Vegetable growers among our customers can't find enough people for hand weeding and want to spray less.
We want to sell them an autonomous field weeding robot that works the soil mechanically, with its weeding tools included.

1. Volume is 50 a year. The build cost, tools included, should stay under 80,000 euros.
2. Beds are 1.2 m wide and carry two crop rows 700 mm apart. Growers' wheelings lie 1.9 to 2.2 m apart between centres, and one machine must suit them all.
3. It must weed the bed to within 50 mm of each plant line, at up to 40 mm depth, and also disturb weeds between the plants in the row. Crop 300 mm tall must pass underneath while it works.
4. It must follow its planned line within 20 mm, work at up to 5 km/h, and climb 15% on soft soil.
5. Headlands are 5 m deep. It must turn there with its tools at least 150 mm off the ground.
6. It must also lift customers' own category 2 three-point implements (ISO 730), up to 700 kg.
7. It must run 8 hours on a charge at a mean draw of 2.6 kW. The system is 48 V, to suit the chargers in our customers' sheds, and must recharge within 10 hours.
8. With its weeding tools it must pass a shed door 2.4 m high, fit a trailer deck 4.5 m long and weigh under 2,000 kg.
9. People walk these fields. Anyone must be able to stop it from any corner or by radio, and it must stop by itself before it harms someone.
10. It lives with rain, dust and mud, and is hosed down.

We are a farm machinery maker with machining, welding, cutting, bending and painting. Regular suppliers do castings, forgings, mouldings, hydraulics, electronics and drive components.

The designer's answer:

**Loads and layout**

1. **Load cases.** I expect 1,650 kg with the hoe, or 1,450 kg plus a 700 kg implement: 2,150 kg, or 5.3 kN a wheel. The frame has no roll pivot, so on rough ground two diagonal wheels may carry everything: 10.5 kN each. I take 0.12 for rolling resistance and 200 N for each of eight sweeps. Hoeing up 15% then needs 2.4 + 1.9 + 1.6 = 5.9 kN. Climbing with the heavy implement raised needs 5.7 kN.

2. **Four steered, driven wheels.** Front steering with 45° of lock sweeps a 10.5 m circle on a 2.6 m wheelbase, too much for the headland. Skid steering drags the tyres sideways, the more so as the wheelbase is longer than the track, and tears the soil. With 90° of steering each way, the robot spins within 3.95 m at its widest track, or drives sideways.

3. **One arched backbone.** A straight beam at axle height would run into the implement's mast. Two side beams would double the plates to cut and weld. The arch's underside stands at 1,705 mm, about 55 mm above the hoe's mast at full lift. It is a closed box, 240 x 180 x 5 mm in S355, because rough ground twists it: 10.5 kN x 1.13 m = 11.9 kNm, and 11.9 kNm / (2 x 235 x 175 x 5 mm³) = 29 MPa in the plain box. A 10 mm rib keeps it square where it enters the rear keel.

4. **Batteries at the rear.** The implement hangs nearer the front axle, so both packs stand almost over the rear one. Two 110 kg packs are easier to hoist than one of 220 kg.

**Wheels that must fit every wheeling**

5. **Sliding corners.** Each 140 x 100 x 6 mm arm slides in an axle tube, giving tracks of 1,840 to 2,260 mm. Inward, the arm plugs stop 2 mm apart; outward, 275 mm of arm stays in the tube. At the tube's mouth, at the widest track, the slotted arm sees 10.5 kN x 0.64 m / 75,100 mm³ = 89 MPa. Four M16 screws clamp each arm through brass saddles. A lead screw moves it, with the axle jacked up.

6. **Steering.** A linear cylinder loses its lever over a 180° sweep, so I use a worm gearbox, which also holds the angle without current. The wheel stands directly under its kingpin. Turning the tyre on the spot needs about 0.7 x 5,270 N x 0.24 m / √8 = 310 Nm, or 620 Nm under 10.5 kN, which the peak must cover. A 750 W gearmotor at 300:1 gives 440 Nm rated, 900 peak, at 60°/s.

7. **Kingpin.** Peak wheel torque of 1,500 Nm pulls 3.66 kN at the ground. On 1.03 m of lever this gives 140 MPa at the 65 mm lower seat, and an estimated 310 MPa in its fillet. Hence 42CrMo4, ground seats and two taper roller bearings.

8. **Wheel drive.** Shafts or chains can't easily follow such steering, so each leg carries a 3 kW motor and an 84:1 planetary gearbox whose bearings hold the wheel. The rated 740 Nm gives 740 / 0.41 = 1.8 kN, or 7.2 kN from four, against 5.9 needed. At 3,000 rpm it drives 5.5 km/h.

**Cutting close without cutting crop**

9. **Four floating hoe units.** Sweeps fixed to one rigid bar would change depth wherever the bed is uneven. Each unit instead travels about 120 mm on a parallelogram and follows its own gauge wheel, set by a crank. Eight sweeps cut from -312 to 312 mm, and from 383 to 707 mm on each side. A 14 mm square spring carries each shank: 200 N x 0.5 m / 457 mm³ = 220 MPa.

10. **In the row.** One disc cuts beside each row, and one tilted finger wheel reaches about 35 mm across it. A second finger wheel from the other side would work harder on the weeds; I save its cost and weight.

11. **Lift.** Electric actuators avoid a hydraulic pump and oil over food crops. With the load's centre 610 mm behind the balls, and the short top link that a standard mast needs, the effective lever at the top is about 1.3 m: 700 x 9.81 x 1.3 = 8.9 kNm. Two 10 kN actuators on at least 560 mm give 11.2 kNm.

**Power, cables and stopping**

12. **Energy.** 2.6 kW x 8 h = 20.8 kWh; the packs hold 21.5. All drives at their ratings take about 380 A, behind a 400 A fuse.

13. **Cables.** The front trunks run inside the backbone on its belly, with the sensor and lamp cables above them on a shelf. Loops at each kingpin follow the steering, and a lug stops the leg 5° beyond its lock, before they pull taut.

14. **Stopping.** Four buttons and the radio stop open a latching two-channel chain. A lidar field ahead and a bumper on each leg remove drive torque through a second chain. Where the lidar can't see, speed is held to 0.5 m/s.

**Making fifty a year**

The cost aim rules out casting patterns and press dies for the structure.

- Frame, legs and brackets: laser-cut, folded or sawn S355 and S235, welded and powder coated. All four legs share one set of plates.
- Steering barrels: turned with stock on their seats, then bored in one set-up after welding, which distorts them.
- Kingpins: turned, milled and ground.
- Covers and doors: folded sheet. Door corners are welded tight so that the rim seals on foam tape.
- Finger stars: injection-moulded TPU with cored fingers. A mould for 100 a year is dear, so sales of spares must help to pay for it.
- Radome: vacuum-formed ABS.
- Bought: motors, gearboxes, bearings, actuators, packs, controllers, sensors, tyres, rims and ball ends.

**Assembly and service**

1. Weld and coat the chassis; fit electrics and sensors.
2. Put bearings, seal and kingpin into each head, screw the leg on from below, then add the worm gearbox and its motor.
3. Slide the corners into the axles and clamp them; fit wheels and bumpers.
4. Pin on links and actuators.
5. Slide in the packs; close cabinets, legs and hoods.
6. Build the hoe and hitch it.

The packs slide out forwards to a hoist, with the lift lowered so that the doors can open. A lever under each motor releases the brake for towing.

**Check against the brief**

- Cost: not costed; parts and shop hours must be priced against the 80,000 euros before release. Folded plate, common legs and catalogue drives serve it.
- Track and bed width: met, 1,840 to 2,260 mm for 1,900 to 2,200, and 1,414 mm hoed for 1,200.
- Distance to the plant line: met only with the hoe on its line, 38 mm inside and 33 mm outside. A line error of 20 mm widens one side to as much as 58 mm. So the sweeps must cut to 50 - 20 = 30 mm from the line; whether the crop stands them at 30 - 20 = 10 mm is to be tested.
- Depth: met, about 50 mm against 40, with the gauge wheels wound right up.
- Weeding in the row: to be tested, with fingers on one side only; if too many weeds survive, each row needs its second finger wheel.
- Crop height: met, about 390 mm under the toolbar in work, against 300.
- 20 mm line: to be tested. The hoe has no side shift, and at that error the disc runs 6 mm from the plant line. If the robot strays further, the hoe must get one.
- Speed and slope: speed met, 5.5 km/h against 5. The drives' 7.2 kN covers the slope's 5.9 with all four wheels loaded. When two diagonal wheels carry everything, their drives give only 3.6 kN rated, 7.3 at peak; how long they can hold that must be worked out before release. The tyres' grip on soft soil is to be tested.
- Headland: met, 3.95 m of 5; the lowest tool clears by at least 180 mm, against 150.
- Customers' implements: lifting force met, 11.2 kNm against 8.9; fit missed in part. The lower balls travel only from about 505 to 815 mm above the ground, so implements with lower pins can't be picked up. My hoe's mast is 685 mm high, so a standard 610 mm mast needs a shorter top link. That link must come with the robot, and the actuators need more stroke, to be worked out with their mounts and lever. The shorter link tips the mast toward the backbone, so the gap at full lift is to be checked.
- Eight hours at 2.6 kW: missed once the packs are old or cold, as their nominal 21.5 kWh is only 3% over the 20.8 needed. The packs must grow, sized on what they still give when old and cold; 35 A refills up to 350 Ah in 10 hours. Whether the cabinets hold them is to be checked. Heavy soil at 5 km/h takes 4.9 kW at the wheels and shortens the day.
- 48 V and recharging: 48 V met. Recharging takes 224 Ah / 35 A = 6.4 h of the 10 allowed, if the shed's charger gives 70 A and suits LiFePO4 packs; customers must still be asked.
- Height, length, mass: met, 2,100 of 2,400 mm, 3,916 of 4,500 mm and an estimated 1,650 of 2,000 kg.
- Stopping: buttons and radio met. Stopping by itself is to be tested; the flanks between the wheels have no bumper. Safety lidars must watch them and the tail between the rear legs, and cut the drive torque.
- Weather and washing: to be tested. The wheel motors and their controllers are IP67, but the tail doors have filtered vents. A hose gets through these, so waterproof breathers must replace them; the bays' cooling is then to be worked out.

Also open: the backbone twists by less than 1° under the diagonal load, so a wheel can go light on rough ground. If the drives' peak can't bridge this, one axle needs a roll pivot. The hoe has no parking legs; it must get some, as it could topple on someone when unhitched. The kingpin cable loops bend tightly near full lock and need a flex test on the first robot.

**To do next**

The model that follows has none of these changes yet.

1. Before its release, price the robot, work out how long the drives can hold their peak, bring the sweeps closer to the rows and add the lidars, parking legs and breathers.
2. Before the series, change the packs and lift; the first robot can run its tests without them.

design.py (build123d, millimetres) builds the pieces and their assembly, and ends with product, the parts list, where each made piece names the folder of its shop programs. Its other words: bodies: what moves as one, the first standing still; joins: how the copies of a body hold; joints: a tree, each at 0 in the pose drawn; stops: copies that meet at the end of a range; loops: pins that close a linkage; couples: gears, screws, belts and cables; order: each copy with the way it comes from, and how far; show: about six seconds of the product at work; digs: goes into the ground; yearly: how many are made in a year; spec: the ratings, loads, sizes and flows of such a product; drives: what moves each axis; tools: tool points with their payload; harnesses: wires and cables with their ends, holds and runs, cut to length. Part 1 of 6:

FILE: design.py
"""Driverless field weeding robot: four steered and driven legs, an arched backbone, and a hoe on a three-point lift."""

import math
from collections import defaultdict

from build123d import *


def sin(a):
    return math.sin(math.radians(a))


def cos(a):
    return math.cos(math.radians(a))


def tan(a):
    return math.tan(math.radians(a))


def along(start, angle, ahead, aside=0):
    """The point so far ahead of start at that angle, and so far to the left."""
    return (start[0] + ahead * cos(angle) - aside * sin(angle), start[1] + ahead * sin(angle) + aside * cos(angle))


def ring(circle, count, first=0):
    return [along((0, 0), first + 360 * k / count, circle / 2) for k in range(count)]


def corners(u, v, centre=(0, 0)):
    return [(centre[0] + a * u, centre[1] + b * v) for a in (1, -1) for b in (1, -1)]


def around(centre, points):
    return [(centre[0] + u, centre[1] + v) for u, v in points]


# ---------------------------------------------------------------- sizes
# The front is -y, the robot's left is +x, and the origin lies on the floor under the front axle.
SIDES = (1, -1)
WHEELBASE, HALF_TRACK = 2600, 980
TRACK_IN, TRACK_OUT = 60, 150
TYRE_R, TYRE_HALF, LUGS, BEAD_R, RIM_R = 410, 120, 22, 203, 228  # 16 inch rim
STEERED = {"front left": 50, "front right": 54, "rear left": 50, "rear right": 50}
STEER_LOCK, SPIN_ANGLE = 90, math.degrees(math.atan2(WHEELBASE / 2, HALF_TRACK))  # at the second it turns on the spot
STEER_OVERRUN = 5  # so far beyond its lock a leg meets the lug on its barrel

# Backbone
BEAM_HALF, BEAM_DEEP, BEAM_T, BEAM_BEND = 120, 180, 5, 10
BEAM_IN = BEAM_HALF - BEAM_T
FOOT_Z, KNEE_Z, BEAM_TOP, NECK_ANGLE, BEAM_END = 789, 1170, 1885, 54, 2110
BEAM_UNDER, DOUBLER_END = BEAM_TOP - BEAM_DEEP, BEAM_END - 10
KNEE = (-BEAM_DEEP / 2, KNEE_Z)
CROWN = along(KNEE, NECK_ANGLE, (BEAM_TOP - KNEE_Z) / sin(NECK_ANGLE))
BACK_KNEE = (BEAM_DEEP / 2, KNEE_Z - BEAM_DEEP * tan(45 - NECK_ANGLE / 2))
THROAT = along(BACK_KNEE, NECK_ANGLE, (BEAM_UNDER - BACK_KNEE[1]) / sin(NECK_ANGLE))
TOP_LINE = [(KNEE[0], FOOT_Z), KNEE, CROWN, (BEAM_END - 32, BEAM_TOP), (BEAM_END, BEAM_TOP - 55)]
NECK = Pos(0, *KNEE) * Rot(NECK_ANGLE, 0, 0)  # y runs up the neck's front face, z stands out of it
FOOT_BOSS, FOOT_BOSSES, FOOT_HOLE_Z = (30, 32, 16), corners(51, 106, (0, 942)), 1000
GROMMET_HOLES, RIB_WINDOW, RIB_FOOT, SHELF_T, SHELF_END = {"neck": 30, "split": 40, "sheet": 27}, (95, 6), 38, 2, 1770
END_RIB_Y, END_RIB_T, END_RIB_WINDOW = 1973, 10, (80, 1720, 1812)  # half width, sill and top of its cable window
ACTUATOR_LEAD_D, BATTERY_LEAD_D, SIGNAL_LEAD_D = 10, 11.6, 6
CONDUIT_BORE, CONDUIT_D, CONDUIT_SEAT = 10, 14, 12  # stiffens a wheel's signal loop
NECK_WAYS, BELLY_WAYS = [(0, 350), (60, 585), (-60, 585), (0, 605)], [(70, 620), (-70, 620)]  # for sensor, lamp and actuator leads
CROSS_TUBE, CROSS_TUBE_D, CROSS_TUBE_HALF = (351, 1630), 76, 360
AXLE_W, AXLE_H, AXLE_T, AXLE_HALF, AXLE_Z = 154, 114, 6, 490, 883  # telescope tube without an inner seam; its bore is 2 larger than the arm
# At each station a screw M16 on either lower edge, 20 kN at 55 Nm, presses the arm against the tube's roof through a saddle, at 150 MPa.
# A bump asks 13 kN of an inner screw, and the wheel's peak pull 3.2 kNm of the 6.5 that the four hold
TRACK_SCREWS, TRACK_STOP, TRACK_BOSS, TRACK_PAD = {"Front": (225, 440), "Rear": (265, 440)}, 395, (24.9, 22, 16), (13, 6)
CLEVIS_GAP, CLEVIS_T, CLEVIS_R, CLEVIS_KNEE = 60, 10, 50, -142
CLEVIS_COLLAR, CLEVIS_SPIGOT = (60, 8), 40
REAR_CLEVIS_X, REAR_PIN = 200, (-87, -238)

# Keel and cabinets
KEEL_IN, KEEL_TOP, KEEL_END, KEEL_FLOOR, TAIL_Y = BEAM_IN - BEAM_T, 1857, 3015, 1095, 2745
TONGUE_TOP = 1825  # of the keel plates inside the backbone
CAB_HALF, CAB_TOP, CAB_CHAMFER, CAB_FLOOR, CAB_SKIRT, CAB_T = 668, 1798, 56, 1120, 940, 2
CAB_FRONT, CAB_LEAN, CAB_END, CAB_RAKE, BULKHEAD, BAY_FLOOR = 2088, 10, 3105, 5.8, 2688, 1000
BULKHEAD_T, GASKET_W, GASKET_T, DOOR_GAP = 5, 15, 6, 4  # a door's rim presses a third into the middle of its gasket
DOOR = Pos(0, CAB_FRONT, CAB_FLOOR) * Rot(CAB_LEAN, 0, 0)  # y = 0 is the face of the doors
DOOR_IN, DOOR_FRAME_Z, DOOR_BORDER, DOOR_DEEP, HINGE_PIN, HINGES = 144, (-4, 684), 7, 16, (142, -7), (120, 513)
KEEL_SLOT, KEEL_THROAT = ((0, 540), (0, 620)), (BEAM_UNDER - 3 * sin(CAB_LEAN) - CAB_FLOOR) / cos(CAB_LEAN)
ISOLATOR, STACK_Y, STUB_Y, TRUNK_GLAND = (2517, 1585), 2345, 2830, (67, 2315)
TRUNK_CLAMP, TRUNK_RISE, TRUNK_D = (325, 2340, 1094), 50, 17.5
PANEL_X, PANEL_Z = (128, 628), (1007, 1728)
TAIL_LAMP, TAIL_VENT, TAIL_LOCK = (400, 1520), (515, 1115), (175, 1358)
TAIL = Pos(0, KEEL_END + 2, 0)  # y = 0 is the face of the tail doors
TAIL_FRAME = -DOOR_DEEP - DOOR_GAP
TAIL_PIN, TAIL_HINGES, TAIL_HINGE_SCREWS = (642, 0), (1100, 1630), [(4, 36), (4, -36)]
BATTERY, BATTERY_RAILS, BATTERY_H = (402, 2410, CAB_FLOOR + 24), (-160, 160), 390
BATTERY_PORTS, BULKHEAD_WAYS = {"power": (0, -150), "charge": (0, 20), "data": (0, 90)}, [(575, 1712), (465, 1712)]
GUIDE_X, GUIDE_ANGLE, GUIDE_HALF, GUIDE_STOP = 238, (40, 25, 4), 283, (14, 270)  # angles beside a pack, and their stop screws
KEYPAD, INLET = (2550, 1412), Pos(0, KEEL_END, 1160)
KEYPAD_SCREWS, INLET_SCREWS, VENT_SCREWS = corners(132, 55), corners(36, 62), corners(72, 55)
ISOLATOR_SCREWS, BLIND_SCREWS = [(48, 0), (-48, 0)], [(62, 56), (-68, -54)]
LEAF_SCREWS, WING_SCREWS = ([(HINGE_PIN[0] + dx, z + dz) for z in HINGES for dz in (15, -15)] for dx in (-18, 18))
LATCH_SCREWS = [(CAB_HALF - dx, z) for z in HINGES for dx in (22, 44)]
KEEPER_SCREWS = [tuple((DOOR * Pos(0, 95, z + dz)).position)[1:] for z in HINGES for dz in (17, -17)]
COVER_NUTS = {"right": KEEPER_SCREWS + around(ISOLATOR, ISOLATOR_SCREWS)}
COVER_NUTS["left"] = COVER_NUTS["right"] + around(KEYPAD, KEYPAD_SCREWS)
NUT_HOLE = 6.5  # for a press nut M5
# Middle (x, z) and screw spacing of what stands on the two bulkheads
BAY_UNITS = {"Main fuse": ((-540, 1570), (0, 60)), "Contactor": ((-420, 1510), (42, 0)), "Fuse box": ((-420, 1245), (0, 170)),
             "Converter": ((520, 1150), (0, 100)), "Lift controller": ((-290, 1620), (0, 62)),
             "Computer": ((480, 1576), (0, 90)), "Receiver": ((530, 1390), (0, 60))}
PORTS = {"Fuse box": (62, {name: (0, 45 - 34 * k) for k, name in enumerate(["lift", *STEERED])}),
         "Converter": (62, {"in": (-25, -50), "out": (25, 50)}),
         "Lift controller": (62, {"supply": (-28, -34), "signal": (28, -34), "left": (28, 34), "right": (-28, 34)}),
         "Computer": (82, {"supply": (-40, -62), "receiver": (80, -62), "lidar": (-50, 62), "modem": (-80, 62)}),
         "Receiver": (52, {"supply": (-25, -25), "data": (25, 25), "satellite": (-32, 32), "heading": (-8, 32), "radio": (25, -25)})}  # height and places of their sockets
SOCKET_PLACES = {"J1": (-56, -82), "J2": (56, 66), "J3": (56, 6), "J4": (56, -56), "J5": (56, -116), "J6": (-56, 96), "J7": (-56, 5), "J8": (-56, 50), "J9": (28, -14),
                 "J10": (28, 12), "J11": (28, 96), "J12": (28, 61), "J13": (28, 38), "J14": (-56, -16), "J15": (28, -52), "J16": (28, 77), "J17": (28, -38),
                 "J18": (-56, -40), "J19": (-56, -64)}  # pin 1 on the board
MEGA_FIT_PEGS = [(-6.17, 6.025), (6.17, 6.025)]  # Molex 76829, from its pin 1
SHROUD_POSTS, SHROUD_Y = [(-480, 1585), (-372, 1440), (-585, 1585)], 80
LACING_BAR, TIE_PITCH, TIE_HALF, TIE_T = (170, 2880), 15, 12, 4
BOARD_AT, BOARD_SIZE, BOARD_T, BOARD_HOLES = (330, 1300), (150, 260), 2, corners(68, 123) + [(68, 0), (-68, 0)]

# Corner: x points outward from the kingpin, y toward the middle of the robot on a left-hand corner
ARM_W, ARM_H, ARM_T, KNEE_T, ARM_FROM, ARM_TO, RISER_ANGLE, RISER_H = 140, 100, 6, 12, -915, -376, 46, 70
ARM_Z = AXLE_Z + (AXLE_H - ARM_H) / 2 - AXLE_T  # the arm lies against the axle's roof
SPINDLE_D, SPINDLE_LEAD, SPINDLE_DROP, SPINDLE_JOURNAL, SPINDLE_NUT = 24, 5, 12, 16, 48  # the lead screw in the arm
SPINDLE_PLAY = 0.7  # on each side of the knee plate, which is as rolled and coated
BARREL_D, BARREL_Z, HEAD_Z, HEAD_T = 130, 1018, 1125, 12
HEAD_TOP = HEAD_Z + HEAD_T
WORM_SEAT, WORM_SEAT_HALF, BARREL_SPIGOT = HEAD_TOP - 2, 108, 116  # the gearbox's seat is milled after welding
BARREL_TOP = WORM_SEAT - 0.5
STEER_LUG, STEER_LUG_Z, STEER_LUG_RELIEF = (40, 15, 70), 999, (3, 20)  # flat bar, relieved where it passes the kingpin's flange
BEARINGS, BEARING_W, BEARINGS_Z = {"Lower": (65, 100), "Upper": (55, 90)}, 23, (1030, 1123)  # bore and outside of taper rollers 32013 and 32011
# The load turns with the leg, so the cones slide on g6 and the cups are pressed into N7
CONE_SEATS, CUP_SEATS = [bore - 0.02 for bore, _ in BEARINGS.values()], [outside - 0.03 for _, outside in BEARINGS.values()]
KINGPIN_FLANGE, SEAL_LAND, SPRING_PIN_D, KINGPIN_PIN = 20, 75, 13, along((0, 0), 30, 50)
KINGPIN_SCREWS = [along((0, 0), side * (60 + 34 * k), 50) for side in SIDES for k in range(4)]  # none where the leg's nose bars the key
WORM_H, WORM_OFFSET, WORM_RATIO, WORM_FLANGE, WORM_REGISTER, WORM_PIN = 140, 90, 50, -115, 95, (-84, 0)
WORM_TOP, KEY_Z, KEY_LENGTH = WORM_SEAT + WORM_H, WORM_SEAT + WORM_H / 2, 110
KINGPIN_TOP = WORM_TOP - 7
WORM_BOLTS, GEARMOTOR_SCREWS = corners(85, 45), corners(30, 47, (-WORM_OFFSET, 0))
ENCODER_SCREWS, JUNCTION_SCREWS = [(0, 54), (0, -54)], [(62, 64), (62, -64)]
GLAND_X, BIG_GLAND_Y, SMALL_GLAND_Y = -222, 115, 85
HOOD = [(-248, 1120), (-248, 1297), (-95, 1385), (84, 1385), (135, 1323), (135, 1120)]
HOOD_ENDS = {"front": ((-152, 11), (212, -5)), "rear": ((-189, 7), (138, 0))}  # y at the rim and lean of nose and back
HOOD_T, HOOD_SCREW, HOOD_BACK_T, HATCH_T = 2, (33, 1177), 4, 5
HOOD_TOP, HOLDER_LEAN, HOLDER_SCREWS = HOOD[2][1], 25, corners(66, 75, (-9, 52))
LEDGE_BOLTS = [(-230, 40), (-230, -40)]
HATCH = [(-138, 1199, 8), (115, 1199, 12), (20, 1311, 8), (-138, 1311, 8)]
HATCH_SCREWS = [(-124, 1213), (85, 1213), (12, 1297), (-124, 1297)]
STOP_BOX, CHEEK_BOLT, CLAMP_BOSS, LASHING_X, LASHING_SCREWS = (-25, 1070), (-44, 1096), (16, 14, 6), 82, [(15, 1070), (-15, 1070)]

# Leg
LEG_TOP, LEG_HALF, LEG_T, LEG_SPLAY, LEG_IN, LEG_OUT, LEG_HEEL, LEG_SOLE = 996, 75, 12, 2.6, -212, -145, 275, 211
LEG_NOSE, LEG_TOP_T = [(52, LEG_TOP), (83, 927), (52, 857)], 15
LEG_EAR_X, LEG_EAR_H = (STEER_LUG[0] / 2 + LEG_HALF * sin(STEER_OVERRUN)) / cos(STEER_OVERRUN), 15  # a cheek's ear, which meets the steering lug
LEG_BACK, RAIL_HALF, COVER_T, COVER_SCREW_X, CABLE_POST = LEG_IN - 5, 71, 1.5, -236, -130
COVERS = {"Controller box": (-416, 624, 800, (645, 765)), "Cable cover": (-275, 483, 623, (553,)),
          "Motor box": (-337, 336, 482, (358, 460)), "Chin cover": (-275, 275, 335, (305,))}  # reach, bottom, top, screws
GEARBOX_SCREWS = corners(55, 99) + [(0, 113), (0, -113)]
MOTOR_FRAME, MOTOR_SCREWS, MOTOR_SPIGOT = 130, ring(145, 4, 45), 110
CONTROLLER_SCREWS, CONTROLLER_UNDER, CONTROLLER_PLUGS, BUS_END = corners(56, 45, (0, 700)), 658, (-375, 771), (-330, 0)
WHEEL_BOLTS, HUB_FACE, MOTOR_FACE, VALVE = ring(165, 10), 76, LEG_OUT - 12, Rot(35, 0, 0)
BUMPER_X, BUMPER_Z, BUMPER_Y, BUMPER_TUBE, BUMPER_BOLTS = -174, 378, 545, 40, (412, 328)
BUMPER_PLATE, BUMPER_SCREWS, PAD_Z = (-110, 132), (-75, 97), (262, 315)

# Lift
LINK_X, LINK_PIVOT, LINK_LENGTH, LINK_ANGLE, LINK_EAR = 330, (-136, 655), 670, 12, (580, 68)
FRONT_PIN = (LINK_PIVOT[0], LINK_PIVOT[1] - AXLE_Z)
HITCH_PIN_D, TOP_PIN_D = 28, 25.5  # category 2 pins
BALL_D, BALL_W, BALL_BORE, BALL_YOKE, LINK_EYE_D = 56, 45, 28.7, 46, 94  # ISO 730 category 2 lower link ball
# The links stand parallel for this hoe. On their balls they swing out by 3 degrees for the 683 of category 1, and by 9 for the 825 of category 2.
# Two turnbuckle stays, set against each other, hold the span and the side load; their setting is left out
STAY_Y, STAY_BALLS = 400, (30, 25)  # where a stay is bolted to its link, and the widths of its balls
TOP_BALL, TOP_YOKE = 51, 53  # ISO 730 category 2: the yoke is 52 or more
HITCH_GRIP, TOP_GRIP = CLEVIS_GAP + 2 * (CLEVIS_T + CLEVIS_COLLAR[1]), TOP_YOKE + 2 * CLEVIS_T
LINK_GRIP = HITCH_GRIP + STAY_BALLS[0] + 0.5
HITCH_BOSS, HITCH_SPIGOT, HITCH_LOCK = (50, 70), 40, 50  # the hoe's pins are cross-bolted in welded bosses
HITCH = along(LINK_PIVOT, LINK_ANGLE, LINK_LENGTH)
RAM_TOP, RAM_FOOT, TOP_LINK_PIVOT = (357, 1561), along(LINK_PIVOT, LINK_ANGLE, *LINK_EAR), (191, 1130)
RAM_LENGTH, RAM_GRIP = math.dist(RAM_TOP, RAM_FOOT), 49.8

# Hoe: y and z from the middle of the toolbar
TOOL_TILT, TOOL_HITCH, MAST_PIN, MAST_LEAN, MAST_POST = 9, (-190, 125), (-4, 810), 20, 55
TOOLBAR = along(HITCH, TOOL_TILT, -TOOL_HITCH[0], -TOOL_HITCH[1])
TOOL = Pos(0, *TOOLBAR) * Rot(TOOL_TILT, 0, 0)
TOP_LINK_END = along(TOOLBAR, TOOL_TILT, *MAST_PIN)
TOP_LINK_LENGTH = math.dist(TOP_LINK_PIVOT, TOP_LINK_END)
BAR_HALF, BAR_D, FLANGE_HALF, FLANGE_TOP, HORN_SCREWS = 1200, 70, 40, 43, (1085, 1165)
HORN_FROM, HORN_HALF = 965, 27
HEADSTOCK, HITCH_X, HITCH_GAP, SHIM_T = (-5, 117), 259, 42, 2
UNITS_X, LOW_PIVOT, HIGH_PIVOT, FLOAT_LINK, FLOAT_ANGLE, FLOAT_SWING = (545, 150, -150, -545), (-10, -70), (58, 75), 140, -12, 40
CLAMP_GAP, FLOAT_HALF, HOUSING_HALF, WORKING_FLOAT = 64, 45, 46, 23
HOUSING_PIVOT = (HIGH_PIVOT[0] - LOW_PIVOT[0], HIGH_PIVOT[1] - LOW_PIVOT[1])
GAUGE, GAUGE_R, GAUGE_RAKE, HOUSING_TIE = (-57, -290), 120, 23, (87, -58)  # from the housing's lower pivot
CARRIER_Z, CARRIER_BOLTS, DISC_SOCKET, TINE_SOCKETS = 42, [(185, 82), (158, 2)], (208, 20), [(262, 26), (592, 33)]
# Two crop rows run at x = +-347.5, midway between an inner and an outer unit. The sweeps cut all from -312 to 312, and from 383 to 707 on each side
TINE_SIDES = [(1, -1), (1, -1), (1, -1), (-1, 1)]  # of each unit's front and rear tine
TINE_X, TINE_TILT, SHANK_Y, SHANK_KNEE, SHANK_RAKE, SWEEP_PITCH, SWEEP_DROOP = 70, 5, 58, -313, 38, 17, 35
SHANK_TOE = along((SHANK_Y, SHANK_KNEE), -90 - SHANK_RAKE, 110)
SHANK_PATH, SHANK_BAR, SHANK_BEND = [(SHANK_Y, 30), (SHANK_Y, SHANK_KNEE), SHANK_TOE], 20, 80
SPRING_BAR, SPRING_BEND, SHANK_CLAMP_Z = 14, 56, -72  # a sweep's draught of 200 N gives 220 MPa in the square spring and tips it by 3 degrees
SPRING_TAIL = SHANK_Y - (SHANK_BAR + SPRING_BAR) / 2
SPRING_PATH = [(0, -22), (0, 78), (-112, 78), (-112, -112), (SPRING_TAIL, -112, 28), (SPRING_TAIL, -40)]
CRANK_PATH, CRANK_D, CRANK_BEND, CRANK_THREAD = [(0, 330), (0, 520), (102, 547), (102, 640)], 12, 20, 145
BAIL_D, BAIL_BEND, BAIL_NOTCH, BAIL_Z, BAIL_SWING = 6, 11.5, 135, 478, 120
BAIL_HALF = [(9.5, BAIL_NOTCH, 9.5), (9.5, 175), (34, 175), (34, 0), (54, 0)]
BAIL_PATH = [(-x, *rest) for x, *rest in BAIL_HALF[::-1]] + BAIL_HALF  # its notch straddles the upright handle, which can only push it along its pivot
BAIL_LEAN = math.degrees(math.asin((CRANK_PATH[-1][0] - (CRANK_D + BAIL_D) / 2 - 0.1) / BAIL_NOTCH))
STEM_GUIDES, CRANK_SEAT, STEM_TOP, STEM_LOCK, STEM_PEG = (255, 345), 455, 372, 280, 12
DEPTH_TRAVEL, WORKING_TURNS = (STEM_GUIDES[1] + 2 - STEM_TOP, CRANK_SEAT - 17.5 - STEM_TOP - 12), 14  # so many turns set the sweeps 25 deep
BUSH_D, BUSH_HOLE, ARM_EYE_D = 17.92, 18, 24  # ground bushes in reamed holes
SWEEP_T, SWEEP_TANG, SWEEP_RIDGE, SWEEP_LONG = 5, 16, 22, 88  # half widths of tang and ridge; a knock of 440 N on the point gives 570 MPa at the lower screw
SWEEP_EDGE, SWEEP_BEVEL, SWEEP_GROUND, SWEEP_SCREWS = (85, 120), 20, (30, 175), [(0, 24), (0, 50)]
TRAIL_PIVOT, TRAIL_ANGLE, TRAIL_SWING, STEM, STEM_FOOT, FINGER_TILT, FINGER_R, FINGERS = (85, -5), 4, 20, (144, 990), -349, 35, 170, 14
TRAIL_STOPS = [along(TRAIL_PIVOT, TRAIL_ANGLE, 70, -33), along(TRAIL_PIVOT, TRAIL_ANGLE + TRAIL_SWING, 70, 33)]
DISC_REACH = 94  # the disc cuts 30 outside its row, between the plants and its own unit's sweeps; hub and stem lie behind it
DISC_HUB, HUB_SCREWS, STAR_T, STAR_WALL, STAR_SLEEVE = (-52, -283), ring(68, 4), 18, 5, 12

# Sensors and lamps
LIDAR_PLATE, LIDAR_SCREWS, LIDAR_WAY = (194, 491, 40), (208, 345, 477), (0, 335)
LIDAR = Pos(0, 226, 93) * Rot(-22, 0, 0)  # on the neck
GNSS_Y, SHELF_Z, ANTENNA_SCREWS = 158, 1787, [(s * x, y) for s in SIDES for x, y in ((85, 648), (85, 735), (85, 758))]
SHELF_HALF, SHELF_TIP = 36, GNSS_Y - 38
LAMP_Y, LAMP_BAR_D, LAMP_BAR_BEND, WORK_LAMP = 190, 36, 90, (533, 1566)
LAMP_BAR_PATH = [(-622, 1727), (-380, 1727), (-155, 1630), (155, 1630), (380, 1727), (622, 1727)]
STRIP_SCREWS, STRIP_SOCKETS = [(590, 1677), (345, 1620)], [(400, 1662), (470, 1680)]
DECK_Z, DECK_SCREWS, BRIDGE_SCREWS, BEACON_Y, BEACON_Z, MODEM_Y = 1932, (1158, 1285, 1412), (1484, 1594), 1534, 2000, 1385
RADOME, RADOME_SIZE = (0, 978, 1958), (250, 645, 34)
ROOF_WAYS = [RADOME[:2], (-10, 1497), (0, BEACON_Y)]
CONSOLE = Pos(-55, -138, 1268) * Rot(0, 55, 0)  # on the rear left hood

S235, S355, DC01, C45 = "mild steel S235", "structural steel S355", "steel DC01", "steel C45"
GREY, GREEN, RED, BLUE, BLACK = "#343436 paint", "#0a8c1a paint", "#c9230f paint", "#1660b0 paint", "#181818 paint"
ZINC, PLASTIC, RUBBER, ALLOY = "zinc steel", "#222224 plastic", "black rubber", "aluminium"
X, Y, Z, CUT = Vector(1, 0, 0), Vector(0, 1, 0), Vector(0, 0, 1), Mode.SUBTRACT
HERE, TURNED = Location(), Rot(0, 0, 180)
PITCH = {3: 0.5, 4: 0.7, 5: 0.8, 6: 1, 8: 1.25, 10: 1.5, 12: 1.75, 16: 2, 20: 2.5}


# ---------------------------------------------------------------- sketches and features
def poly(*points):
    """An outline through (u, v) corners; a third number rounds that corner."""
    with BuildSketch() as sketch:
        Polygon(*[p[:2] for p in points], align=None)
        for u, v, radius in (p for p in points if len(p) > 2):
            fillet(sketch.vertices().sort_by_distance((u, v, 0))[0], radius)
    return list(sketch.faces())


def rect(u0, v0, u1, v1, radius=0):
    with BuildSketch() as sketch:
        with Locations(((u0 + u1) / 2, (v0 + v1) / 2)):
            RectangleRounded(abs(u1 - u0), abs(v1 - v0), radius) if radius else Rectangle(abs(u1 - u0), abs(v1 - v0))
    return list(sketch.faces())


def box(wide, high, radius=0, centre=(0, 0)):
    return rect(centre[0] - wide / 2, centre[1] - high / 2, centre[0] + wide / 2, centre[1] + high / 2, radius)


def discs(d, *centres):
    return [Pos(*c) * Face(Wire.make_circle(d / 2)) for c in centres or [(0, 0)]]


def slot(a, b, wide):
    with BuildSketch() as sketch:
        SlotCenterPoint(((a[0] + b[0]) / 2, (a[1] + b[1]) / 2), b, wide)
    return list(sketch.faces())


def hexagon(flats):
    return poly(*ring(flats / cos(30), 6))


def flatted(d, flat):
    """A shaft's section with a driving flat."""
    return list((discs(d)[0] - rect(flat, -d, d, d)[0]).faces())


def hollow(wide, high, wall, centre=(0, 0)):
    """A rectangular hollow section."""
    return list((box(wide, high, 2 * wall, centre)[0] - box(wide - 2 * wall, high - 2 * wall, wall, centre)[0]).faces())


def pipe(d, wall):
    return list((discs(d)[0] - discs(d - 2 * wall)[0]).faces())


def pad(axis, sketch, start, end, mode=Mode.ADD, at=HERE):
    """Extrudes a sketch along "x" (drawn in y, z), "y" (in x, z) or "z" (in x, y)."""
    plane, way = {"x": (Plane.YZ, X), "y": (Plane.XZ, Y), "z": (Plane.XY, Z)}[axis]
    place = at * Pos(way * min(start, end)) * plane.location
    extrude([place * f for f in sketch], amount=abs(end - start), dir=turned(at, way), mode=mode)


def cut(axis, sketch, start=-4000, end=4000, at=HERE):
    pad(axis, sketch, start, end, CUT, at)


def spun(axis, profile, mode=Mode.ADD, at=HERE):
    """Revolves (radius, place along the axis) corners about that axis."""
    plane, line = {"x": (Plane.YX, Axis.X), "y": (Plane.XY, Axis.Y), "z": (Plane.XZ, Axis.Z)}[axis]
    revolve([at * plane.location * f for f in poly(*profile)], line.located(at), mode=mode)


def mitre(point, normal):
    """Saws off what lies beyond a slanted plane."""
    split(bisect_by=Plane(point, z_dir=normal), keep=Keep.BOTTOM)


def bent_bar(plane, path, radius, profile):
    """Sweeps a section along straights and bends that lie in one plane; a third number is that corner's own radius."""
    points = [plane.from_local_coords(p[:2]) for p in path]
    runs, last = [], points[0]
    for a, b, c, corner in zip(points, points[1:], points[2:], path[1:]):
        before, after = (b - a).normalized(), (c - b).normalized()
        back = (*corner, radius)[2] * tan(before.get_angle(after) / 2)
        if (b - before * back - last).length > 1e-6:
            runs.append(Edge.make_line(last, b - before * back))
        last = b + after * back
        runs.append(Edge.make_tangent_arc(b - before * back, before, last))
    start = Plane(points[0], plane.z_dir, points[1] - points[0])
    sweep([start.location * f for f in profile], Wire(runs + [Edge.make_line(last, points[-1])]))


def turned(place, way):
    return (place * Pos(way)).position - place.position


def sides_of(points):
    return list(zip(points, points[1:] + points[:1]))


def set_back(points, origin, way):
    """What is left of a flat panel when a bend takes its edge."""
    left = []
    for a, b in sides_of(points):
        p, q = (a - origin).dot(way), (b - origin).dot(way)
        left += [a] * (p > 0) + ([a + (b - a) * (p / (p - q))] if p * q < 0 else [])
    return left


def fold(panels, t, radius, metal, relief=0):
    """Folded sheet from sharp-cornered panels. Each panel hangs by its first edge on an earlier one; metal is the side of the first panel on which the sheet lies."""
    panels = [[Vector(p) for p in panel] for panel in panels]
    normals = [sum((a.cross(b) for a, b in sides_of(panel)), Vector()).normalized() for panel in panels]
    signs, flats, bends = [math.copysign(1, normals[0].dot(metal))], list(panels), []
    for k, (a, b, *_) in enumerate(panels[1:], 1):
        line = (b - a).normalized()
        j, p, q = next((j, p, q) for j in range(k) for p, q in sides_of(panels[j]) if max((v - a).cross(line).length for v in (p, q)) < 1e-4)
        signs.append(-signs[j] * math.copysign(1, (q - p).dot(line)))
        into_old, into_new, inward = normals[j].cross((q - p).normalized()), normals[k].cross(line), normals[j] * signs[j]
        angle = 180 - into_old.get_angle(into_new)
        reach = radius + t if inward.dot(into_new) > 0 else -radius
        old, new = (a + way * abs(reach) * tan(angle / 2) for way in (into_old, into_new))
        flats[j], flats[k] = set_back(flats[j], old, into_old), set_back(flats[k], new, into_new)
        bends.append((((j, old), (k, new)), line, inward, Axis(old + inward * reach, into_new.cross(into_old)), angle))
    walls = [Solid.extrude(Face(Wire.make_polygon(flat)), n * s * t) for flat, n, s in zip(flats, normals, signs)]
    for edges_met, line, inward, axis, angle in bends:
        spans = [[(v - start).dot(line) for v in flats[i] if (v - start).cross(line).length < 1e-4] for i, start in edges_met]
        p, q = (edges_met[0][1] + line * s for s in (max(map(min, spans)) + relief, min(map(max, spans)) - relief))
        walls.append(Solid.revolve(Face(Wire.make_polygon([p, q, q + inward * t, p + inward * t])), angle, axis))
    add(walls[0].fuse(*walls[1:], tol=1e-5))


def strip(axis, rows, t, radius, metal):
    """Sheet folded along parallel lines. Each row is a corner (u, v) of its section, and where the sheet starts and ends along the axis."""
    point = {"x": lambda u, v, w: (w, u, v), "y": lambda u, v, w: (u, w, v), "z": lambda u, v, w: (u, v, w)}[axis]
    fold([[point(*a[:2], a[2]), point(*a[:2], a[3]), point(*b[:2], b[3]), point(*b[:2], b[2])] for a, b in zip(rows, rows[1:])], t, radius, metal)


def flange(a, b, reach, gap=0):
    """A panel that stands on the edge a to b, short of each corner by gap."""
    a, b = Vector(a), Vector(b)
    step = (b - a).normalized() * gap
    return [a + step, b - step, b - step + reach, a + step + reach]


def facing(point, way):
    """A place whose z points that way."""
    return Plane(tuple(point), z_dir=way).location


# ---------------------------------------------------------------- the list of pieces
PIECES = {}


def listed(**entry):
    def enter(make):
        folder = make.__name__.removeprefix("make_")
        PIECES[folder.replace("_", " ").capitalize().replace(" nut m", " nut M")] = entry if "bought" in entry else {"folder": folder, **entry}
        return make
    return enter


def made(material, finish, **more):
    return listed(material=material, finish=finish, **more)


def bought(name, material, finish, grams, threads=(), **more):
    return listed(bought=name, material=material, finish=finish, grams=grams, threads=list(threads), **more)


def thread(d, start, way, male=False, pitch=None):
    return {"male": male, "d": d, "pitch": pitch or PITCH[d], "from": list(start), "to": list(Vector(start) + way)}


def other_hand(part, plane=Plane.YZ):
    with BuildPart() as p:
        add(part)
        mirror(about=plane, mode=Mode.REPLACE)
    return p.part


# Each screw without a lock nut or jam nut goes in with medium thread locker
FASTENERS = {"Bolt": "ISO4017", "Cap screw": "ISO4762", "Button screw": "ISO7380", "Nut": "ISO4032", "Lock nut": "ISO7040"}
HEXAGONS = {6: (10, 4, 5.2), 8: (13, 5.3, 6.8), 10: (16, 6.4, 8.4), 12: (18, 7.5, 10.8), 16: (24, 10, 14.8), 20: (30, 12.5, 18)}  # flats, head, nut
CAP_HEADS = {3: (5.5, 2.5), 4: (7, 3), 5: (8.5, 4), 6: (10, 5), 8: (13, 6), 10: (16, 8), 12: (18, 10)}  # head, key
BUTTON_HEADS = {4: (7.6, 2.5), 5: (9.5, 3), 6: (10.5, 4), 8: (14, 5), 10: (17.5, 6)}


def make_fastener(kind, d, length=0):
    with BuildPart() as p:
        if length:
            spun("z", [(0, 0), (d / 2, 0), (d / 2, 0.6 - length), (d / 2 - 0.6, -length), (0, -length)])
        if kind == "Bolt":
            pad("z", hexagon(HEXAGONS[d][0]), 0, HEXAGONS[d][1])
        elif kind == "Cap screw":
            pad("z", discs(CAP_HEADS[d][0]), 0, d)
            cut("z", hexagon(CAP_HEADS[d][1]), 0.45 * d, d)
        elif kind == "Button screw":
            head, key = BUTTON_HEADS[d]
            spun("z", [(0, 0), (head / 2, 0), (head / 2, 0.1 * d), (0.4 * head, 0.33 * d), (0.22 * head, 0.55 * d), (0, 0.55 * d)])
            cut("z", hexagon(key), 0.22 * d, d)
        else:
            flats, _, high = HEXAGONS[d]
            pad("z", hexagon(flats), 0, high)
            if kind == "Lock nut":
                pad("z", discs(0.87 * flats), high, high + 0.3 * d)
            cut("z", discs(d))
    return p.part


# ---------------------------------------------------------------- backbone, axles and keel
def door_y(z, behind=0):
    """Where the slanted face of the doors lies at a height."""
    return CAB_FRONT - (z - CAB_FLOOR) * tan(CAB_LEAN) + behind / cos(CAB_LEAN)


def on_tail_slope(z):
    """Where the keel is seal-welded to the backbone's sloping end at a height."""
    (y0, z0), (y1, z1) = TOP_LINE[3:]
    return y1 + (y0 - y1) * (z - z1) / (z0 - z1) + 0.2, z


def axle_window(centre=(0, 0)):
    return box(AXLE_W + 0.4, AXLE_H + 0.4, 2 * AXLE_T, centre)


@made(S355, GREY)
def make_backbone_side():
    outer = [(*corner, BEAM_BEND + BEAM_T) for corner in TOP_LINE[1:4]]
    with BuildPart() as p:
        pad("x", poly(TOP_LINE[0], *outer, TOP_LINE[4], (BEAM_END, BEAM_UNDER), (*THROAT, BEAM_BEND), (*BACK_KNEE, BEAM_BEND), (BACK_KNEE[0], FOOT_Z)), -BEAM_T / 2, BEAM_T / 2)
        cut("x", axle_window((0, AXLE_Z)) + discs(56, (0, FOOT_HOLE_Z)) + discs(CROSS_TUBE_D + 0.4, CROSS_TUBE))
    return p.part


@made(S355, GREY)
def make_backbone_top():
    with BuildPart() as p:
        strip("x", [(*corner, -BEAM_IN, BEAM_IN) for corner in TOP_LINE], BEAM_T, BEAM_BEND, Y)
        cut("z", discs(GROMMET_HOLES["neck"], *NECK_WAYS), -10, 10, NECK)
        cut("z", discs(5, *ANTENNA_SCREWS, *LAMP_FOOT_SCREWS), -10, 10, NECK)
        cut("z", discs(GROMMET_HOLES["neck"], *ROOF_WAYS), BEAM_TOP - 10, BEAM_TOP)
    return p.part


@made(S355, GREY)
def make_backbone_belly():
    line = [(BACK_KNEE[0], FOOT_Z), BACK_KNEE, THROAT, (door_y(BEAM_UNDER, 2), BEAM_UNDER)]
    with BuildPart() as p:
        strip("x", [(*corner, -BEAM_IN, BEAM_IN) for corner in line], BEAM_T, BEAM_BEND, -Y)
        cut("z", discs(GROMMET_HOLES["split"], *BELLY_WAYS), -BEAM_DEEP - 5, -BEAM_DEEP + 10, NECK)
    return p.part


@made(S355, GREY)
def make_backbone_rib():  # power cables lie on the belly and signals on the shelf, so none rests on a cut edge
    half, bar = RIB_WINDOW
    with BuildPart() as p:
        pad("y", box(2 * BEAM_IN, BEAM_DEEP - 2 * BEAM_T, 4), -2, 2)
        cut("y", poly((-half, bar, 2), (half, bar, 2), (half, 68, 15), (-half, 68, 15)) + rect(RIB_FOOT - BEAM_IN, -BEAM_DEEP, BEAM_IN - RIB_FOOT, -bar, 15))
    return p.part


@made(S355, GREY)
def make_end_rib():  # keeps the backbone square where its twist passes into the keel
    half, sill, top = END_RIB_WINDOW
    edge = [(KEEL_IN, BEAM_UNDER + BEAM_T), (KEEL_IN, TONGUE_TOP), (BEAM_IN, TONGUE_TOP), (BEAM_IN, BEAM_TOP - BEAM_T, 4)]
    with BuildPart() as p:
        pad("y", poly(*edge, *[(-x, *rest) for x, *rest in edge[::-1]]), -END_RIB_T / 2, END_RIB_T / 2)
        cut("y", rect(-half, sill, half, top, 30))
    return p.part


@made(DC01, GREY)
def make_cable_shelf():  # a smooth way for the draw tape and the signal cables, its ends turned down
    under, half = BEAM_DEEP / 2 - RIB_WINDOW[1], RIB_WINDOW[0] - 3
    start, end = along(KNEE, NECK_ANGLE, 720, -under), (SHELF_END, BEAM_TOP - under)
    line = [along(start, NECK_ANGLE + 40, -22), start, (CROWN[0] + under * tan(NECK_ANGLE / 2), end[1]), end, along(end, -40, 22)]
    with BuildPart() as p:
        strip("x", [(*corner, -half, half) for corner in line], SHELF_T, 6, -Y)
    return p.part


@made(S355, GREY)
def make_knee_doubler():
    bend = (475, BEAM_TOP - BEAM_DEEP / 2)
    with BuildPart() as p:
        pad("x", slot(bend, along(bend, 0, 95), 136), -2.5, 2.5)
        pad("x", slot(bend, along(bend, NECK_ANGLE, -95), 136), -2.5, 2.5)
        cut("x", slot(along(bend, 0, 40), along(bend, 0, 103), 32) + slot(along(bend, NECK_ANGLE, -25), along(bend, NECK_ANGLE, -88), 32))
    return p.part


@made(S355, GREY)
def make_tail_doubler():
    with BuildPart() as p:
        pad("x", poly((1872, 1727, 66), (DOUBLER_END, 1727), (DOUBLER_END, 1825), (2078, 1863), (1872, 1863, 66)), -2.5, 2.5)
    return p.part


@made(S235, GREY)
def make_type_plate():
    with BuildPart() as p:
        pad("x", rect(36, 1249, 150, 1318, 3), -1, 1)
    return p.part


@made(S235, GREY)
def make_neck_patch():
    with BuildPart() as p:
        pad("x", slot((0, 1148), (38, 1205), 32), -1, 1)
    return p.part


def boss(d, long, tapped):
    with BuildPart() as p:
        spun("z", [(tapped / 2, 0), (d / 2, 0), (d / 2, long - 1), (d / 2 - 1, long), (tapped / 2, long)])
    return p.part


@made(S355, GREY)
def make_foot_boss():
    return boss(*FOOT_BOSS)


@made(S355, GREY)
def make_track_boss():
    return boss(*TRACK_BOSS)


@made("brass C360", "brass")
def make_track_pad():  # goes in through the boss's thread; its saddle fits the arm's rounded edge
    (d, thick), radius = TRACK_PAD, 2 * ARM_T
    with BuildPart() as p:
        pad("z", discs(d), -1.5, thick)
        cut("x", discs(2 * radius, (0, -radius)))
    return p.part


def track_screw(x, edge):
    """Where a slanted clamping screw aims at one of the arm's lower edges; z points out along the screw."""
    radius = 2 * ARM_T
    y, z = along((ARM_W / 2 - radius, ARM_Z - AXLE_Z - ARM_H / 2 + radius), -45, radius)
    return Plane((x, edge * y, z), x_dir=X, z_dir=(0, edge, -1)).location


def axle_tube(which):
    with BuildPart() as p:
        pad("x", hollow(AXLE_W, AXLE_H, AXLE_T), -AXLE_HALF, AXLE_HALF)
        cut("z", discs(TRACK_BOSS[0] + 0.1, (TRACK_STOP, 0), (-TRACK_STOP, 0)), -AXLE_H, 0)
        for x in (side * x for side in SIDES for x in TRACK_SCREWS[which]):
            for edge in SIDES:
                cut("z", discs(TRACK_BOSS[0] + 0.1), -10, 15, track_screw(x, edge))
    return p.part


@made(S355, GREY)
def make_front_axle_tube():
    return axle_tube("Front")


@made(S355, GREY)
def make_rear_axle_tube():
    return axle_tube("Rear")


def clevis_plate(pin):
    y, z = pin
    with BuildPart() as p:
        pad("x", poly((92, 79, 15), (-88, 79, 15), (y - CLEVIS_R, CLEVIS_KNEE), (y - CLEVIS_R, z), (y + CLEVIS_R, z),
                      (y + CLEVIS_R, CLEVIS_KNEE, 20), (y + CLEVIS_R + 45, -68, 15), (92, -68, 10)), -CLEVIS_T / 2, CLEVIS_T / 2)
        pad("x", discs(2 * CLEVIS_R, pin), -CLEVIS_T / 2, CLEVIS_T / 2)
        cut("x", axle_window() + discs(CLEVIS_SPIGOT + 0.4, pin))
    return p.part


def clevis_strap(pin):
    with BuildPart() as p:
        strip("x", [(y, z, -CLEVIS_GAP / 2, CLEVIS_GAP / 2) for y, z in ((77, 79), (-88, 79), (pin[0] - CLEVIS_R, CLEVIS_KNEE))], 5, 10, -Z)
    return p.part


@made(S355, GREY)
def make_front_clevis_plate():
    return clevis_plate(FRONT_PIN)


@made(S355, GREY)
def make_front_clevis_strap():
    return clevis_strap(LINK_PIVOT)


@made(S355, GREY)
def make_rear_clevis_plate():
    return clevis_plate(REAR_PIN)


@made(S355, GREY)
def make_rear_clevis_strap():
    return clevis_strap(REAR_PIN)


def clevis_boss_profiles():
    """Outside and bore, inward from the collar's face."""
    (d, collar), spigot, bore, long = CLEVIS_COLLAR, CLEVIS_SPIGOT / 2, HITCH_PIN_D / 2 + 0.15, (HITCH_GRIP - BALL_YOKE) / 2
    return [(d / 2 - 1, 0), (d / 2, 1), (d / 2, collar), (spigot, collar), (spigot, long - 1), (spigot - 1, long)], [(bore + 1, 0), (bore, 1), (bore, long - 1), (bore + 1, long)]


@made(S355, GREY)
def make_clevis_boss():  # a pair centres the ball in the clevis and leaves its eye room to swing
    outside, bore = clevis_boss_profiles()
    with BuildPart() as p:
        spun("z", outside + bore[::-1])
    return p.part


@made(S355, GREY)
def make_clevis_brace():
    half = LINK_X - CLEVIS_GAP / 2 - CLEVIS_T
    with BuildPart() as p:
        pad("x", pipe(34, 4), -half, half)
    return p.part


@made(S355, GREY)
def make_cross_tube():
    with BuildPart() as p:
        pad("x", pipe(CROSS_TUBE_D, 6), -CROSS_TUBE_HALF, CROSS_TUBE_HALF)
    return p.part


@made(S355, GREY)
def make_cross_tube_cap():
    with BuildPart() as p:
        pad("x", discs(CROSS_TUBE_D), -2, 2)
    return p.part


@made(S355, GREY)
def make_actuator_lug():
    eye = (RAM_TOP[0] - CROSS_TUBE[0], RAM_TOP[1] - CROSS_TUBE[1])
    with BuildPart() as p:
        pad("x", discs(100), -4, 4)
        pad("x", poly((-44, -22), (eye[0] - 14, eye[1] - 22, 14), (eye[0] + 17, eye[1] - 22, 14), (47, -15)), -4, 4)
        cut("x", discs(CROSS_TUBE_D + 0.4) + discs(16.4, eye))
    return p.part


@made(S355, GREY)
def make_top_link_lug():
    y, z = TOP_LINK_PIVOT
    with BuildPart() as p:
        pad("x", poly((BACK_KNEE[0], z - 45), (y + 35, z - 38, 32), (y + 35, z + 20, 32), along(BACK_KNEE, NECK_ANGLE, 170), (*BACK_KNEE, 12)), -5, 5)
        cut("x", discs(TOP_PIN_D + 0.4, TOP_LINK_PIVOT))
    return p.part

@made(S355, GREY)
def make_keel_plate():
    tongue, front = BEAM_UNDER + BEAM_T, (door_y(KEEL_FLOOR, 3), KEEL_FLOOR, 6)
    with BuildPart() as p:
        pad("x", poly((1800, tongue), (1800, TONGUE_TOP), (BEAM_END + 0.2, TONGUE_TOP), on_tail_slope(TOP_LINE[4][1]), on_tail_slope(KEEL_TOP), (KEEL_END - 45, KEEL_TOP, 9), (KEEL_END, CAB_TOP + 2, 9),
                      (KEEL_END, BAY_FLOOR - 6), (TAIL_Y, 945), (TAIL_Y, 775), (2500, 775, 10), (2500, 945, 40), (2350, KEEL_FLOOR), front, (door_y(tongue, 3), tongue)), -BEAM_T / 2, BEAM_T / 2)
        cut("x", axle_window((WHEELBASE, AXLE_Z)))
        cut("x", rect(2230, 1230, 2600, 1720, 60) + rect(2715, 1060, 2955, 1720, 40))  # cable ways
    return p.part


@made(S235, GREY)
def make_keel_roof():
    line = [(on_tail_slope(KEEL_TOP - 4)[0], KEEL_TOP), (KEEL_END - 45, KEEL_TOP), (KEEL_END, CAB_TOP + 2), (KEEL_END, BAY_FLOOR)]
    with BuildPart() as p:
        strip("x", [(*corner, -KEEL_IN, KEEL_IN) for corner in line], 4, 5, -Z)
        cut("z", discs(20, (0, STACK_Y), (0, STUB_Y)))
        cut("y", discs(52) + discs(NUT_HOLE, *INLET_SCREWS), at=INLET)
    return p.part


@made(S235, GREY)
def make_keel_front():
    half, under = DOOR_IN - 4, KEEL_FLOOR - 3
    with BuildPart() as p:
        strip("x", [(y, z, -half, half) for y, z in ((door_y(CAB_TOP - 4), CAB_TOP - 4), (door_y(under), under), (2348, under))], 3, 4, Y)
        cut("y", rect(-BEAM_HALF - 6, KEEL_THROAT, BEAM_HALF + 6, 800), -5, 8, DOOR)
        cut("y", slot(*KEEL_SLOT, 60), -5, 8, DOOR)
        cut("y", discs(NUT_HOLE, *[(side * x, z) for side in SIDES for x, z in LEAF_SCREWS]), -5, 8, DOOR)
        cut("z", discs(25.5, *[(side * TRUNK_GLAND[0], TRUNK_GLAND[1]) for side in SIDES]))
    return p.part


@made(S235, GREY)
def make_keel_belly():
    with BuildPart() as p:
        strip("x", [(y, z, -KEEL_IN, KEEL_IN) for y, z in ((2350, KEEL_FLOOR), (2498, 947), (TAIL_Y, 947), (KEEL_END - 2, BAY_FLOOR - 4))], 2, 4, Z)
        cut("z", discs(9, *[(side * 80, 2710) for side in SIDES]))  # drains
    return p.part


@made(S355, GREY)
def make_tow_plate():
    with BuildPart() as p:
        pad("y", rect(-KEEL_IN, 775, KEEL_IN, 940), -10, 0)
        cut("y", discs(17.5, *corners(70, 42, (0, 870))) + discs(50, (0, 870)) + discs(22, (0, 800)))
    return p.part


def tie_strip(start, end, foot, at=HERE):
    """A strip along z with a row of slots; a cable lies across it on each bridge."""
    bridges = range(math.ceil(start / TIE_PITCH), math.floor(end / TIE_PITCH))
    with BuildPart() as p:
        pad("y", rect(-TIE_HALF, start, TIE_HALF, end), -TIE_T / 2, TIE_T / 2, at=at)
        pad("y", rect(-foot, start, foot, start + 10) + rect(-foot, end - 10, foot, end), -TIE_T / 2, TIE_T / 2, at=at)
        cut("y", [f for k in bridges for f in box(10, 6, centre=(0, (k + 0.5) * TIE_PITCH))], at=at)
    return p.part


@made(S235, GREY)
def make_tie_bar():
    return tie_strip(-KEEL_IN, KEEL_IN, 36, Plane.YZ.location)


@made(S235, GREY)
def make_lacing_bar():
    return tie_strip(BAY_FLOOR, CAB_TOP - CAB_T, 54)


# ---------------------------------------------------------------- cabinets
def cabinet_cover(holes):
    profile = [(BEAM_IN, CAB_TOP), (CAB_HALF - CAB_CHAMFER, CAB_TOP), (CAB_HALF, CAB_TOP - CAB_CHAMFER), (CAB_HALF, CAB_SKIRT)]
    with BuildPart() as p:
        strip("y", [(x, h, door_y(h - CAB_T * (h > CAB_SKIRT), DOOR_DEEP + DOOR_GAP + CAB_T), CAB_END - (CAB_TOP - CAB_CHAMFER - h) * tan(CAB_RAKE)) for x, h in profile], CAB_T, 6, -Z)
        cut("x", rect(1900, 800, BULKHEAD, CAB_FLOOR))
        cut("z", rect(0, 1900, BEAM_HALF, BEAM_END))
        cut("z", rect(0, 1900, BEAM_HALF + BEAM_T, DOUBLER_END))
        cut("x", discs(62, ISOLATOR) + discs(11, *around(ISOLATOR, BLIND_SCREWS)) + holes)
    return p.part


@made(DC01, GREY)
def make_cabinet_cover_left():
    return cabinet_cover(discs(NUT_HOLE, *COVER_NUTS["left"]) + discs(30, (KEYPAD[0] + 90, KEYPAD[1])))


@made(DC01, GREY)
def make_cabinet_cover_right():
    return other_hand(cabinet_cover(discs(NUT_HOLE, *COVER_NUTS["right"])))


@made(S235, GREY)
def make_cabinet_floor():
    with BuildPart() as p:
        pad("z", rect(BEAM_IN, door_y(CAB_FLOOR, DOOR_DEEP + DOOR_GAP + CAB_T), CAB_HALF - CAB_T, BULKHEAD), -2, 2)
        cut("z", discs(6.6, TRUNK_CLAMP[:2]))
    return p.part


def cabinet_section(bottom):
    wall, roof = CAB_HALF - CAB_T, CAB_TOP - CAB_T
    return poly((BEAM_IN, bottom), (wall, bottom), (wall, roof - CAB_CHAMFER + 1, 7), (wall - CAB_CHAMFER + 1, roof, 7), (BEAM_IN, roof))


def bay_screws(name):
    (x, z), (dx, dz) = BAY_UNITS[name]
    return [(x + dx, z + dz), (x - dx, z - dz)]


def bulkhead(side, extra_holes=()):
    with BuildPart() as p:
        pad("y", cabinet_section(CAB_SKIRT), 0, BULKHEAD_T)
        cut("y", box(CLEVIS_GAP + 2 * CLEVIS_T + 6, 52, centre=(REAR_CLEVIS_X, CAB_SKIRT)) + discs(GROMMET_HOLES["split"], *BULKHEAD_WAYS))
        if side < 0:
            mirror(about=Plane.YZ, mode=Mode.REPLACE)
        cut("y", discs(5, *[spot for name in BAY_UNITS for spot in bay_screws(name) if spot[0] * side > 0]) + list(extra_holes))
    return p.part


@made(S235, GREY)
def make_bulkhead_left():
    return bulkhead(1, discs(4, *[(BOARD_AT[0] + x, BOARD_AT[1] + z) for x, z in BOARD_HOLES]) + slot((649, KEYPAD[1]), (CAB_HALF, KEYPAD[1]), 28))


@made(S235, GREY)
def make_bulkhead_right():
    return bulkhead(-1, discs(5, *SHROUD_POSTS))


@made(S235, GREY)
def make_bay_floor():
    with BuildPart() as p:
        pad("z", rect(BEAM_IN, BULKHEAD + BULKHEAD_T, CAB_HALF - CAB_T, KEEL_END), -1, 1)
    return p.part


@made(S235, GREY)
def make_bay_frame():
    with BuildPart() as p:
        pad("y", cabinet_section(BAY_FLOOR), -BULKHEAD_T / 2, BULKHEAD_T / 2)
        cut("y", rect(PANEL_X[0] + 22, PANEL_Z[0] + 24, PANEL_X[1] - 22, PANEL_Z[1] - 24, 12))
        cut("y", discs(5, *[spot for z in TAIL_HINGES for spot in around((TAIL_PIN[0], z), TAIL_HINGE_SCREWS)]))
    return p.part


@made(S235, GREY)
def make_battery_rail():  # the pack's heel slides under its hook
    end = BULKHEAD - BATTERY[1]
    with BuildPart() as p:
        pad("x", poly((-285, -10), (end, -10), (end, 40), (244, 40, 3), (244, 25), (250, 22.5), (261, 22.5), (261, 10), (-277, 10), (-285, 5)), -8, 8)
        cut("z", discs(8, (0, -260)))
    return p.part


@made(S235, GREY)
def make_battery_guide():  # holds the pack's heel down until it meets the stop screw, with its middle clear of the roof for a hoist
    (high, wide, wall), (x, y) = GUIDE_ANGLE, GUIDE_STOP
    with BuildPart() as p:
        pad("y", poly((0, 0), (wide, 0), (wide, wall), (wall, wall), (wall, high), (0, high)), -GUIDE_HALF, GUIDE_HALF)
        cut("z", discs(11, (x, y), (x, -y)))
    return p.part


def door_rim(inset=0):
    border = DOOR_BORDER + inset
    x, low, high, cut_off = CAB_HALF - border, DOOR_FRAME_Z[0] + border, DOOR_FRAME_Z[1] - border, CAB_CHAMFER - border * (1 - tan(22.5))
    return [(DOOR_IN + inset, low), (x, low), (x, high - cut_off), (x - cut_off, high), (DOOR_IN + inset, high)]


def tail_rim(inset=0):
    (x0, x1), (z0, z1) = ((start + inset, end - inset) for start, end in (PANEL_X, PANEL_Z))
    return [(x0, z0), (x1, z0), (x1, z1), (x0, z1)]


def door_tray(rim, way):  # the weld beads are left out
    """A folded tray. The flanges meet at their inner edges; groove and bend relief are welded tight and dressed, so that the rim is one closed ring."""
    floor = [(x, way * CAB_T, z) for x, z in rim(CAB_T)]
    fold([floor] + [flange(a, b, Y * way * (DOOR_DEEP - CAB_T), 0.15) for a, b in sides_of(floor)], CAB_T, 2, Y * -way, relief=0.5)


@made(S235, GREY)
def make_door_frame():
    (low, top), notch = DOOR_FRAME_Z, BEAM_HALF + 6
    with BuildPart() as p:
        pad("y", poly((BEAM_IN, low), (CAB_HALF, low), (CAB_HALF, top - CAB_CHAMFER), (CAB_HALF - CAB_CHAMFER, top), (notch, top), (notch, 588), (BEAM_IN, 588)), -CAB_T / 2, CAB_T / 2)
        cut("y", poly(*[(*corner, 8) for corner in door_rim(11)]))
    return p.part


FOAM_TAPE = f"self-adhesive closed-cell EPDM foam tape {GASKET_W} x {GASKET_T}, laid round as a gasket"


def gasket(rim):
    with BuildPart() as p:
        pad("y", poly(*rim((CAB_T - GASKET_W) / 2)), -GASKET_T / 2, GASKET_T / 2)
        cut("y", poly(*rim((CAB_T + GASKET_W) / 2)))
    return p.part


@bought(FOAM_TAPE + ", 2.3 m", "foam", RUBBER, 36)
def make_door_gasket():
    return gasket(door_rim)


@bought(FOAM_TAPE + ", 2.4 m", "foam", RUBBER, 38)
def make_tail_gasket():
    return gasket(tail_rim)


@bought("blind grommet for a 60 slot in a 3 wall, trimmed to length", "rubber EPDM", RUBBER, 20)
def make_slot_plug():
    with BuildPart() as p:
        pad("y", slot(*KEEL_SLOT, 60), 1, 3)
        pad("y", slot(*KEEL_SLOT, 63), 3, 5)
        cut("y", rect(-40, KEEL_THROAT, 40, 800))
    return p.part


@made(DC01, GREY)
def make_door_left():
    with BuildPart() as p:
        door_tray(door_rim, 1)
        cut("y", discs(NUT_HOLE, *WING_SCREWS, *LATCH_SCREWS))
    return p.part


@made(DC01, GREY)
def make_door_right():
    return other_hand(make_door_left())


@made(DC01, GREEN)
def make_tail_door_left():
    x, z = TAIL_LAMP
    with BuildPart() as p:
        door_tray(tail_rim, -1)
        cut("y", discs(5.5, (x + 80, z + 105), (x - 100, z - 40)) + discs(24, (x, z + 105)) + discs(19.2, TAIL_LOCK))
        cut("y", box(125, 95, 4, TAIL_VENT) + discs(NUT_HOLE, *around(TAIL_VENT, VENT_SCREWS)))
    return p.part


@made(DC01, GREEN)
def make_tail_door_right():
    return other_hand(make_tail_door_left())


HINGE = "butt hinge 50 x 56, die-cast, with a steel pin"


@bought(HINGE, "zinc", BLACK, 35)
def make_hinge_leaf():
    with BuildPart() as p:
        pad("y", rect(-28, -25, -7, 25, 4), 2, 7)
        for start, end in ((-25, -10), (10, 25)):
            pad("z", discs(12), start, end)
            pad("z", rect(-12, 1, 0, 5), start, end)
        pad("z", discs(6), -10, 10)
        cut("y", discs(5.5, (-18, 15), (-18, -15)))
    return p.part


@bought(HINGE, "zinc", BLACK, 30)
def make_hinge_wing():
    with BuildPart() as p:
        pad("y", rect(7, -25, 28, 25, 4), 2, 7)
        pad("z", discs(12), -9.9, 9.9)
        pad("z", rect(0, 1, 12, 5), -9.9, 9.9)
        cut("z", discs(6.1))
        cut("y", discs(5.5, (18, 15), (18, -15)))
    return p.part


@bought("rubber draw latch with T handle, 120 long", "rubber EPDM", RUBBER, 55)
def make_door_latch():
    with BuildPart() as p:
        pad("y", rect(-54, -12, 20, 12, 3), -4, 0)
        pad("z", discs(16, (12, 2)), -18, 18)
        pad("y", discs(11, (12, 0)), 0, 124)
        pad("y", discs(18, (12, 0)), 99.8, 109)  # the bead is drawn against the keeper
        pad("z", discs(12, (12, 124)), -27, 27)
        cut("y", discs(5.5, (-22, 0), (-44, 0)))
    return p.part


@bought("keeper for a rubber draw latch", "stainless steel 304", BLACK, 15)
def make_latch_keeper():
    with BuildPart() as p:
        pad("x", box(14, 46, 3), 0, 2)
        pad("x", box(10, 22), 2, 20)
        cut("y", slot((12, 0), (30, 0), 11.4))
        cut("x", discs(5.5, (0, 17), (0, -17)))
    return p.part


@bought("battery isolator switch 48 V 300 A with key", "PA6-GF30", PLASTIC, 420, [thread(10, (-34, side * 17, 0), X * -16, True) for side in SIDES])
def make_isolator():
    with BuildPart() as p:
        pad("x", poly((78, 0, 14), (0, 66, 34), (-78, 0, 14), (0, -66, 34)), 0, 6)
        spun("x", [(0, -34), (30, -34), (30, 6), (16, 8), (14, 24), (0, 24)])
        pad("x", slot((-24, 0), (24, 0), 12), 24, 36)
        pad("x", discs(10, (17, 0), (-17, 0)), -50, -34)
        cut("x", discs(5.5, *ISOLATOR_SCREWS))
    return p.part


@bought("LiFePO4 battery pack 48 V 224 Ah, 10.75 kWh, with management board on CAN, thermistors, 200 A fuse and a switched charge port fused at 40 A", S235, "#50555a paint", 110000)
def make_battery():
    top, ear = BATTERY_H, GUIDE_X - GUIDE_ANGLE[2] - 2
    with BuildPart() as p:
        pad("z", box(420, 480, 10), 0, top)
        pad("z", rect(-190, -275, 190, 260, 5), 0, 12)
        pad("z", rect(180, 185, ear, 260, 5) + rect(-180, 185, -ear, 260, 5), 0, 15)
        for x in (-150, 150):
            pad("x", rect(-130, top - 10, 130, top + 35, 12), x - 8, x + 8)
        cut("x", rect(-115, top + 1, 115, top + 23, 6))
        pad("z", box(70, 40, 4, BATTERY_PORTS["power"]) + box(50, 26, 4, BATTERY_PORTS["charge"]) + discs(16, BATTERY_PORTS["data"]), top, top + 10)
        cut("z", discs(9, *[(x, -260) for x in BATTERY_RAILS]))
    return p.part
